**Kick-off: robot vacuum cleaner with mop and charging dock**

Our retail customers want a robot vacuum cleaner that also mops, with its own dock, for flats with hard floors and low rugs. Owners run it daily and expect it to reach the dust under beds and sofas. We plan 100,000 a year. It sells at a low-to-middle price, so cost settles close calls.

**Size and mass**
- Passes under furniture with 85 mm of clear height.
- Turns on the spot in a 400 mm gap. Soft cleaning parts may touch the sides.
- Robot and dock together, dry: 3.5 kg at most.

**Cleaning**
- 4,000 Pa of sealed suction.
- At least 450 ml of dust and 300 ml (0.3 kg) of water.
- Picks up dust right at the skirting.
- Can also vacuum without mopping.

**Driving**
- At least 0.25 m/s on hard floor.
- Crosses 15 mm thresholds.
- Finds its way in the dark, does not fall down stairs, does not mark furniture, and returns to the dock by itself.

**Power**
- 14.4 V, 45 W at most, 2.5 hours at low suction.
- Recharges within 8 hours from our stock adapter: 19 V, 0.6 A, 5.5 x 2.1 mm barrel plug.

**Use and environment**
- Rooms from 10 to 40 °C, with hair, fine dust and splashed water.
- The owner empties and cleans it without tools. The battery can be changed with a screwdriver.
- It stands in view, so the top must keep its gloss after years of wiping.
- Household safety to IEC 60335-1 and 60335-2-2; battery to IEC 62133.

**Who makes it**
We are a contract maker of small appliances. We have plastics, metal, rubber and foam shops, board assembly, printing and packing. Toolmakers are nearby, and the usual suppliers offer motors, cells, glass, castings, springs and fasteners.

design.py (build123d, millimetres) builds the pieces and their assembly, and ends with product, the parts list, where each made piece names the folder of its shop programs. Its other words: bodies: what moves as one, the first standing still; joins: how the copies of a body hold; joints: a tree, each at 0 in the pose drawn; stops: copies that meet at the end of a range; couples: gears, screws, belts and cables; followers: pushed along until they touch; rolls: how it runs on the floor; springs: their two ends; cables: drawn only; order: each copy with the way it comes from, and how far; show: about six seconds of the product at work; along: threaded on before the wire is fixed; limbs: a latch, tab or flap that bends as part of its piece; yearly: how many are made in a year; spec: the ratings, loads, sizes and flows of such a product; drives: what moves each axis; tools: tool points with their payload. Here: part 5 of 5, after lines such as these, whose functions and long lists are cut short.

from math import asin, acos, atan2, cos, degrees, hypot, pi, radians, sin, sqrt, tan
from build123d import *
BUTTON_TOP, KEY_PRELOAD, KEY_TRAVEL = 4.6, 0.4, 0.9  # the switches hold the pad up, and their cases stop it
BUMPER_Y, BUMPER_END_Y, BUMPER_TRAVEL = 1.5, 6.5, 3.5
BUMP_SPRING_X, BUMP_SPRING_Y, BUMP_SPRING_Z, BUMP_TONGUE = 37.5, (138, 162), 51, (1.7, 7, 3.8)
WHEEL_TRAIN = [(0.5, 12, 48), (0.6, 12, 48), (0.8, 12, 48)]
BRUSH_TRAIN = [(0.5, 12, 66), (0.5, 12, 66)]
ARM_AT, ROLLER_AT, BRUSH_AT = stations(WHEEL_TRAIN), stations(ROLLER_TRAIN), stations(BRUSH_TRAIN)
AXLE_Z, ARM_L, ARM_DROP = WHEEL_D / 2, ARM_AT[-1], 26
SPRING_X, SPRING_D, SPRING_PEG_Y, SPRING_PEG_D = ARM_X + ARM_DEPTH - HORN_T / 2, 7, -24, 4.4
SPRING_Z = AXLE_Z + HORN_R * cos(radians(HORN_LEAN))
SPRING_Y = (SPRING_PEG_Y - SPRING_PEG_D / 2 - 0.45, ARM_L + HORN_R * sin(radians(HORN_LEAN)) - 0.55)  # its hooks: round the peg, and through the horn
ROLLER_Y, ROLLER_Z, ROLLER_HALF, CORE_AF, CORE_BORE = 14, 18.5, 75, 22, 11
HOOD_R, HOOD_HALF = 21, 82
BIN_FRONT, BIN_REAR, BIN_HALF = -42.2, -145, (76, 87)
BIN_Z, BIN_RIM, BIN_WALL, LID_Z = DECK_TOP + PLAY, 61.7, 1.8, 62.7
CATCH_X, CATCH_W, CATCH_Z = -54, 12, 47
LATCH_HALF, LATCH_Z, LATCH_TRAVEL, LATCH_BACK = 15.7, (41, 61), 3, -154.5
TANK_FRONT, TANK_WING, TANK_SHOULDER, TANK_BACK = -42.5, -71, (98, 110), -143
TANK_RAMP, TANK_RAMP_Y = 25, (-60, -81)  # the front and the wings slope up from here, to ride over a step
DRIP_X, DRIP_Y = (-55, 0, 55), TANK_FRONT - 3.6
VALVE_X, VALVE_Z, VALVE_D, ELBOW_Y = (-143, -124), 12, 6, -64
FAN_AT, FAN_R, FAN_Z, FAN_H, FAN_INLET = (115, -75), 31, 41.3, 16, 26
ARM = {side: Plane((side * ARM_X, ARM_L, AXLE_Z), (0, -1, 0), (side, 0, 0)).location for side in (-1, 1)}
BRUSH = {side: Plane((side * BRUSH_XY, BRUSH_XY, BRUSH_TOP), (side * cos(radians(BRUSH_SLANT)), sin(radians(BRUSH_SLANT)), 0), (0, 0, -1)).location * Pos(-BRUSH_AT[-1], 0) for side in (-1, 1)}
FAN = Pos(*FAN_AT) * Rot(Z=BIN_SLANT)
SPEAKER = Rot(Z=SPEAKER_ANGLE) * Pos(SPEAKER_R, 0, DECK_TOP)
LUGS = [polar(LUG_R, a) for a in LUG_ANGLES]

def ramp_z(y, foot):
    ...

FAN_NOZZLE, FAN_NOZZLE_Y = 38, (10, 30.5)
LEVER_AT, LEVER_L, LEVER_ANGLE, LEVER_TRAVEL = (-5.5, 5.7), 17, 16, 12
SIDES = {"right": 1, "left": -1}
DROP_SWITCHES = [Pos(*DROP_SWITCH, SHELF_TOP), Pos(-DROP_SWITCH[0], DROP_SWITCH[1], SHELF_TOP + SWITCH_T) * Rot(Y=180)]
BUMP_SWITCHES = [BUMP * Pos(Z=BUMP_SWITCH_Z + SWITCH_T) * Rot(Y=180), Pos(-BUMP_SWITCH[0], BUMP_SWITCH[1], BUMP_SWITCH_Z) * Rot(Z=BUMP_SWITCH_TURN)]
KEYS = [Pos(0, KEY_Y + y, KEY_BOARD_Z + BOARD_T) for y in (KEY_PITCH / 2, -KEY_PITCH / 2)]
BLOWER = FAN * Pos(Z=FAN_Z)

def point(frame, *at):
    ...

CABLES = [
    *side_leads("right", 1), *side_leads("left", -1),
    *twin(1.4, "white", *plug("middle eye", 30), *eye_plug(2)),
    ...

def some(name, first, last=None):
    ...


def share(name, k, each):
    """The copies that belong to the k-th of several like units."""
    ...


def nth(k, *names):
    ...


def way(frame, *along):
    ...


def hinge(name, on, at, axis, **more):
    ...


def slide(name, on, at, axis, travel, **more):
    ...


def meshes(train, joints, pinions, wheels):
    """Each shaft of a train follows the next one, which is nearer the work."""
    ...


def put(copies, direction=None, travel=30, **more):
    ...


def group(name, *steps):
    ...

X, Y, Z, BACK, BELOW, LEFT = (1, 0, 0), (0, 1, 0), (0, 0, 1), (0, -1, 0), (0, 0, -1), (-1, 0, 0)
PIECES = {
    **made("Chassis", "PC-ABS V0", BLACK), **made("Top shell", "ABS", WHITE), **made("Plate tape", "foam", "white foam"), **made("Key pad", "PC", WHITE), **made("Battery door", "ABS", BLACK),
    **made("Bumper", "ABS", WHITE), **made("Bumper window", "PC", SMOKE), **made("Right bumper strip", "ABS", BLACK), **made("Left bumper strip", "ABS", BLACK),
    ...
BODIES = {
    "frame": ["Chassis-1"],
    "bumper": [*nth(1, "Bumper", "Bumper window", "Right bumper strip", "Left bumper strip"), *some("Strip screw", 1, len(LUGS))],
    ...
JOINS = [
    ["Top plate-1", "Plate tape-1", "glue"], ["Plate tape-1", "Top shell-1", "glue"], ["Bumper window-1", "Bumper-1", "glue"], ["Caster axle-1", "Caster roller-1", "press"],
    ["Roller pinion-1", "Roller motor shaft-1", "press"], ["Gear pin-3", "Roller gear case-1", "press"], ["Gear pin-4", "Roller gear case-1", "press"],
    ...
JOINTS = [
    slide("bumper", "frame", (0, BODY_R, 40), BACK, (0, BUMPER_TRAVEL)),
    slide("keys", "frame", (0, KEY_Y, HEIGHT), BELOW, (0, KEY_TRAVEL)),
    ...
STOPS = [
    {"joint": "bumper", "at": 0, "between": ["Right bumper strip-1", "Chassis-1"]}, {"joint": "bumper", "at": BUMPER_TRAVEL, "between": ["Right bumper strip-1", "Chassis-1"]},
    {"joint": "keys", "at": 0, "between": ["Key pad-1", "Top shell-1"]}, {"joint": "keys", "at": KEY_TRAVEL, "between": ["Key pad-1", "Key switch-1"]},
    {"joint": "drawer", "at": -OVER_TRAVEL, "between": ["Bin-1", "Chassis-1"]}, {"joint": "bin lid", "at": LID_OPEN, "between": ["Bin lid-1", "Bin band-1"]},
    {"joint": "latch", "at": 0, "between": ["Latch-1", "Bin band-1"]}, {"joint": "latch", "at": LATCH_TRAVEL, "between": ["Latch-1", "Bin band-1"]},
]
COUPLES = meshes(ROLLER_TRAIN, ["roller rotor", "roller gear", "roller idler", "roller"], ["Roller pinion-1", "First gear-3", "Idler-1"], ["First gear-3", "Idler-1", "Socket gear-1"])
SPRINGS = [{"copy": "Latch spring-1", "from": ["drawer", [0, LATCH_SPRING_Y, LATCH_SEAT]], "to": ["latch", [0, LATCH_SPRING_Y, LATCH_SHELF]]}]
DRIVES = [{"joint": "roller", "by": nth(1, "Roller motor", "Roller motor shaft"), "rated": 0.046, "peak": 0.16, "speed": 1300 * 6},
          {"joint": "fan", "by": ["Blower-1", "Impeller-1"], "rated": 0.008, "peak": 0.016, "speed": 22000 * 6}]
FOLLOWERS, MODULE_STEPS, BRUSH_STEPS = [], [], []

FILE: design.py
for k, (hand, side) in enumerate(SIDES.items(), 1):
    arm, wheel, brush = f"{hand} arm", f"{hand} wheel", f"{hand} brush"
    case, cover, out, inward = f"{hand.title()} arm-1", f"{hand.title()} wheel cover-1", (side, 0, 0), (-side, 0, 0)
    wheel_shafts, brush_shafts = [f"{wheel} rotor", f"{hand} first gear", f"{hand} second gear", wheel], [f"{brush} rotor", f"{brush} gear", brush]
    BODIES |= {
        arm: [case, *nth(k, "Arm lid", "Wheel motor", "Encoder board", "Axle bush"), *share("Arm screw", k, 4), *share("Motor screw", k, 2), *share("Arm pin", k, 2)],
        **dict(zip(wheel_shafts, [nth(k, "Wheel motor shaft", "Pinion", "Encoder magnet"), nth(k, "First gear"), nth(k, "Second gear"), nth(k, "Axle gear", "Axle", "Wheel", "Tyre", "Wheel screw")])),
        **dict(zip(brush_shafts, [[f"Brush motor shaft-{k}", f"Pinion-{k + 2}"], nth(k, "Brush gear"), [*nth(k, "Brush shaft gear", "Brush hub"), *share("Tuft", k, 3)]])),
        f"{hand} drop switch": nth(k, "Drop switch lever"), f"{hand} bumper switch": nth(k, "Bumper switch lever"), f"key {k}": nth(k, "Key button"),
    }
    JOINS += [
        [*nth(k, "Pinion", "Wheel motor shaft"), "press"], [*nth(k, "Encoder magnet", "Wheel motor shaft"), "press"], [*nth(k, "Encoder board", "Wheel motor"), "solder"], [f"Axle bush-{k}", case, "press"],
        *([pin, case, "press"] for pin in share("Arm pin", k, 2)), [*nth(k, "Axle gear", "Axle"), "press"], [*nth(k, "Tyre", "Wheel"), "overmould"],
        [f"Pinion-{k + 2}", f"Brush motor shaft-{k}", "press"], [*nth(k, "Gear pin", "Brush case"), "press"], *([tuft, f"Brush hub-{k}", "glue"] for tuft in share("Tuft", k, 3)), [*nth(k, "Brush hub", "Brush shaft gear"), "snap"],
        [f"Key switch-{k}", "Key board-1", "solder"], [f"Window pad-{k}", "Bin band-1", "glue"], [f"Hinge pin-{k}", "Bin lid-1", "press"],
        [f"Tank valve-{k}", "Tank-1", "press"], [f"Hook tape-{k}", "Tank-1", "glue"], [f"Battery pad-{k}", "Chassis-1", "glue"],
        [f"Hook tape-{k}", "Mop cloth-1", "sew"],
    ]
    JOINTS += [
        hinge(arm, "frame", point(ARM[side], 0, 0, 0), X, range=[0, ARM_DROP], lifted=True),
        *(hinge(name, arm, point(ARM[side], x, 0, 5), LEFT) for name, x in zip(wheel_shafts, ARM_AT)),
        *(hinge(name, "frame", point(BRUSH[side], x, 0, 5), (0, 0, side)) for name, x in zip(brush_shafts[:2], BRUSH_AT)),
        hinge(brush, "frame", point(BRUSH[side], BRUSH_AT[2], 0, 5), (0, 0, side), after={"dock": 60}),  # the brushes start once the robot has left its dock
        hinge(f"{hand} drop switch", "frame", point(DROP_SWITCHES[k - 1], *LEVER_AT, 2.9), (0, 0, -side), range=[0, LEVER_TRAVEL]),
        hinge(f"{hand} bumper switch", "frame", point(BUMP_SWITCHES[k - 1], *LEVER_AT, 2.9), (0, 0, side), range=[0, LEVER_TRAVEL]),
        slide(f"key {k}", "frame", point(KEYS[k - 1], 0, 0, BUTTON_TOP), BELOW, (-KEY_PRELOAD, KEY_TRAVEL)),
    ]
    STOPS += [{"joint": arm, "at": 0, "between": [case, cover]}, {"joint": arm, "at": ARM_DROP, "between": [case, "Chassis-1"]}]
    COUPLES += meshes(WHEEL_TRAIN, wheel_shafts, nth(k, "Pinion", "First gear", "Second gear"), nth(k, "First gear", "Second gear", "Axle gear"))
    COUPLES += meshes(BRUSH_TRAIN, brush_shafts, [f"Pinion-{k + 2}", f"Brush gear-{k}"], nth(k, "Brush gear", "Brush shaft gear"))
    FOLLOWERS += [{"joint": f"{hand} drop switch", "between": [f"Drop switch lever-{k}", case], "toward": -1}, {"joint": f"{hand} bumper switch", "between": [f"Bumper switch lever-{k}", "Bumper-1"], "toward": -1},
                  {"joint": f"key {k}", "between": [f"Key button-{k}", "Key pad-1"], "toward": -1}]
    SPRINGS += [{"copy": f"Wheel spring-{k}", "from": [arm, [side * SPRING_X, SPRING_Y[1], SPRING_Z]], "to": ["frame", [side * SPRING_X, SPRING_Y[0], SPRING_Z]]},
                {"copy": f"Bumper spring-{k}", "from": ["frame", [side * BUMP_SPRING_X, BUMP_SPRING_Y[0], BUMP_SPRING_Z]], "to": ["bumper", [side * BUMP_SPRING_X, BUMP_SPRING_Y[1], BUMP_SPRING_Z]]}]
    DRIVES += [{"joint": wheel, "by": nth(k, "Wheel motor", "Wheel motor shaft"), "rated": 0.15, "peak": 0.6, "speed": 88 * 6},
               {"joint": brush, "by": nth(k, "Brush motor", "Brush motor shaft"), "rated": 0.03, "peak": 0.12, "speed": 120 * 6}]
    MODULE_STEPS += [
        group(f"{hand} module", put(case), put([f"Axle bush-{k}", *share("Arm pin", k, 2)], out), put(nth(k, "Wheel motor", "Wheel motor shaft"), inward), put(share("Motor screw", k, 2), out),
              *(put(copy, out, 35) for copy in nth(k, "Pinion", "Axle", "First gear", "Second gear", "Axle gear", "Arm lid")), put(share("Arm screw", k, 4), out),
              group(f"{hand} tyre", put(f"Wheel-{k}"), put(f"Tyre-{k}", in_place="poured")),  # the tyre is injected round its wheel
              put(f"@{hand} tyre", inward), *(put(copy, inward) for copy in nth(k, "Wheel screw", "Encoder board", "Encoder magnet"))),
        put(f"@{hand} module", Z, 80), put(cover, Z, 50), put(share("Cover screw", k, 4), Z, 50),
        put(f"Wheel spring-{k}", Z), put(nth(k, "Drop switch", "Drop switch lever"), Z), put(f"Drop switch screw-{k}", Z),
        group(f"{brush} drive", put(f"Brush case-{k}"), put(f"Gear pin-{k}", BELOW), put(nth(k, "Brush motor", "Brush motor shaft"), Z), put(share("Motor screw", k + 2, 2), BELOW), put(f"Pinion-{k + 2}", BELOW),
              *(put(copy, BELOW) for copy in nth(k, "Brush gear", "Brush shaft gear", "Brush lid"))),
        put(f"@{brush} drive", Z, 70), put(share("Brush case screw", k, 3), BELOW),
    ]
    BRUSH_STEPS += [group(brush, put(f"Brush hub-{k}"), put(share("Tuft", k, 3), Z)), put(f"@{brush}", BELOW)]

ROBOT_STEPS = [
    put("Chassis-1"), put([*some("Charging pad", 1, 2), *some("Water elbow", 1, 2), *some("Battery pad", 1, 2), "Power switch-1", "Battery socket-1"], BELOW, 40),
    put(some("Pad screw", 1, 2), BELOW), put(some("Elbow nut", 1, 2), Z, 50),
    put(some("Cliff sensor", 1, 4), Z, 70), put(some("Cliff screw", 1, 4), Z, 60),
    group("caster", put("Caster fork-1"), put("Caster roller-1", BELOW), put("Caster axle-1", X)), put("@caster", BELOW, 40), put("Caster washer-1", Z), put("Caster screw-1", Z),
    group("head", put("Roller hood-1"),
          group("roller drive", put("Roller gear case-1"), put(some("Gear pin", 3, 4), X), put(nth(1, "Roller motor", "Roller motor shaft"), LEFT), put(some("Motor screw", 9, 10), X),
                *(put(copy, X) for copy in ("Roller pinion-1", "First gear-3", "Idler-1", "Socket gear-1", "Roller gear lid-1")), put(some("Gear lid screw", 1, 3), X)),
          put("@roller drive", X, 50), put(some("Gear case screw", 1, 2), LEFT, 12)),
    put("@head", Z, 70), put(some("Hood screw", 1, 4), BELOW),
    *MODULE_STEPS,
    group("duct", put("Fan duct-1"), put("Outlet gasket-1", way(FAN, -1, 0, 0), 10)), put("@duct", Z, 60), put(some("Duct screw", 1, 3), BELOW), put("Fan seat-1", Z),
    group("blower", put(["Blower-1", "Impeller-1"]), put("Exhaust foam-1", way(FAN, 1, 0, 0), 10)), put("@blower", Z, 40), put(some("Fan screw", 1, 2), Z),
    put("Pump-1", Z, 50), put(some("Pump screw", 1, 2), Z, 40), put("Loudspeaker-1", way(SPEAKER, 1, 0, 0), 15),
    put(some("Sensor board", 1, 5), Z, 45), put(some("Sensor screw", 1, 5), Z, 40), *(put(nth(k, "Bumper switch", "Bumper switch lever"), Z) for k in (1, 2)), put(some("Bumper switch screw", 1, 2), Z), put(some("Bumper spring", 1, 2), Y),
    put("Main board-1", Z), put(some("Board screw", 1, 4), Z),
    group("top", put("Top shell-1"), put("Plate tape-1", Z), put("Top plate-1", Z), put("Key pad-1", BELOW),
          group("keys", put("Key board-1"), *(put(nth(k, "Key switch", "Key button"), Z) for k in (1, 2))), put("@keys", BELOW), put(some("Key screw", 1, 2), BELOW)),
    put("@top", Z, 70), put(some("Shell screw", 1, 6), BELOW, 70),
    group("bumper", put("Bumper-1"), put("Bumper window-1", BACK)), put("@bumper", Y, 180), put(nth(1, "Right bumper strip", "Left bumper strip"), BELOW), put(some("Strip screw", 1, len(LUGS)), BELOW),
    put("Battery-1", BELOW, 40), put("Battery door-1", BELOW), put(some("Door screw", 1, 2), BELOW),
    group("roller", put("Roller core-1"), put([*some("Roller blade", 1, 3), *some("Bristle strip", 1, 3)], X, 160), put("Drive cap-1", X), put("Idle cap-1", LEFT), put("Roller pin-1", LEFT), put("Felt washer-1", LEFT),
          group("bearing", put("Bearing block-1"), put("Roller bush-1", X)), put("@bearing", LEFT)),
    put("@roller", turn={"at": [HOOD_HALF + 2, ROLLER_Y, ROLLER_Z], "axis": [0, -1, 0], "angle": 8.5}, path=[[-7.2, 0, -1.1], [0, 0, -50]]),
    group("guard", put("Roller guard-1"), put("Scraper lip-1", BELOW)), put("@guard", BELOW), *BRUSH_STEPS,
]
ORDER = [
    group("robot", *ROBOT_STEPS),
    group("drawer", put("Bin-1"), put("Inlet gasket-1", Y), put("Inlet flap-1", Z),
          group("band", put("Bin band-1"), put([*some("Window pad", 1, 2)], BACK), put("Latch-1", Y), put("Latch spring-1", Y)), put("@band", BACK, 70), put(some("Band screw", 1, 2), BACK),
          group("tank", put("Tank-1"), put("Tank lid-1", Z), put("Tank plug-1", Z), put(some("Tank valve", 1, 2), Y), put([*some("Hook tape", 1, 2), "Front tape-1"], BELOW), put("Mop cloth-1", BELOW)),
          put("@tank", Y, 140),
          group("filter", put("Filter frame-1"), *(put(copy, way(FAN, 1, 0, 0)) for copy in nth(1, "Filter mesh", "Filter foam", "HEPA filter", "Filter gasket"))), put("@filter", Z, 50),
          group("lid", put("Bin lid-1"), put("Lid gasket-1", BELOW)), put("@lid", Z), *(put(f"Hinge pin-{k}", path=[[-side * 9, 0, 0], [0, 0, 25]]) for k, side in enumerate(SIDES.values(), 1))),
    put("@drawer"), put("@robot", Y, 150, aside={"Latch-1": [0, 0, -LATCH_TRAVEL]}),
    group("dock", put("Dock base-1"), put([*some("Dock contact", 1, 2), *some("Dock foot", 1, 4)], BELOW), put(some("Contact screw", 1, 2), BELOW),
          group("dock body", put("Dock back-1"), put("Power socket-1", Y), put("Socket nut-1", BACK), put("Dock board-1", BACK), put(some("Dock board screw", 1, 2), BACK), put("Dock window-1", BACK), put(some("Dock screw", 1, 4), Y)),
          put("@dock body", Z, 100), group("dock cap", put("Dock cap-1"), put("Light guide-1", BELOW)), put("@dock cap", Z), put(some("Dock cap screw", 1, 2), BELOW, 100)),
    put("@dock", Y, 80),
]

product = {
    "name": "Slim robot vacuum and mop with charging dock",
    "yearly": 100000,
    "pieces": PIECES, "bodies": BODIES, "joins": JOINS, "joints": JOINTS, "stops": STOPS, "couples": COUPLES, "followers": FOLLOWERS, "springs": SPRINGS, "drives": DRIVES,
    "limbs": [{"name": "lid catch", "of": "Bin lid-1", "box": [[CATCH_X - 4, BIN_FRONT - 0.5, CATCH_Z - 4], [CATCH_X + 4, BIN_FRONT + 3.4, LID_Z - 0.5]], "at": [CATCH_X, BIN_FRONT + 2.1, LID_Z], "axis": [1, 0, 0], "range": [0, 5]}],
    "rolls": {"along": [0, 1, 0], "wheels": [["right wheel", "Tyre-1"], ["left wheel", "Tyre-2"], ["caster roller", "Caster roller-1"]]},
    "cables": CABLES, "order": ORDER,
    "show": [
        {"move": {"roll": -250, "dock": 250}, "seconds": 1.5},
        {"move": {"roll": -60, "dock": 60, "roller": 1440, "right brush": 720, "left brush": 720, "fan": 3600}, "seconds": 2.5, "steady": True},
        {"move": {"bumper": BUMPER_TRAVEL}, "seconds": 0.3}, {"move": {"bumper": 0}, "seconds": 0.3},
        {"move": {"roll": 0, "dock": 0}, "seconds": 1},
    ],
    "tools": [{"on": "Tank-1", "at": [0, -100, 12], "payload_kg": 0.3}],  # a full tank
    "spec": {"grams": 3500, "volts": 14.4, "watts": 45, "run_hours": 2.5,
             "flows": [{"of": "air", "bar": 0.04, "in": [0, ROLLER_Y - HOOD_R - 3, 26], "out": point(BLOWER, FAN_NOZZLE - 2, sum(FAN_NOZZLE_Y) / 2, FAN_H / 2), "open": {"flap": 70}, "bore": 6},
                       {"of": "water", "bar": 0.1, "in": [VALVE_X[0], TANK_WING - 20, VALVE_Z], "out": [0, DRIP_Y, round(ramp_z(DRIP_Y, TANK_RAMP_Y[0]) + 1, 1)], "bore": 1}]},
}
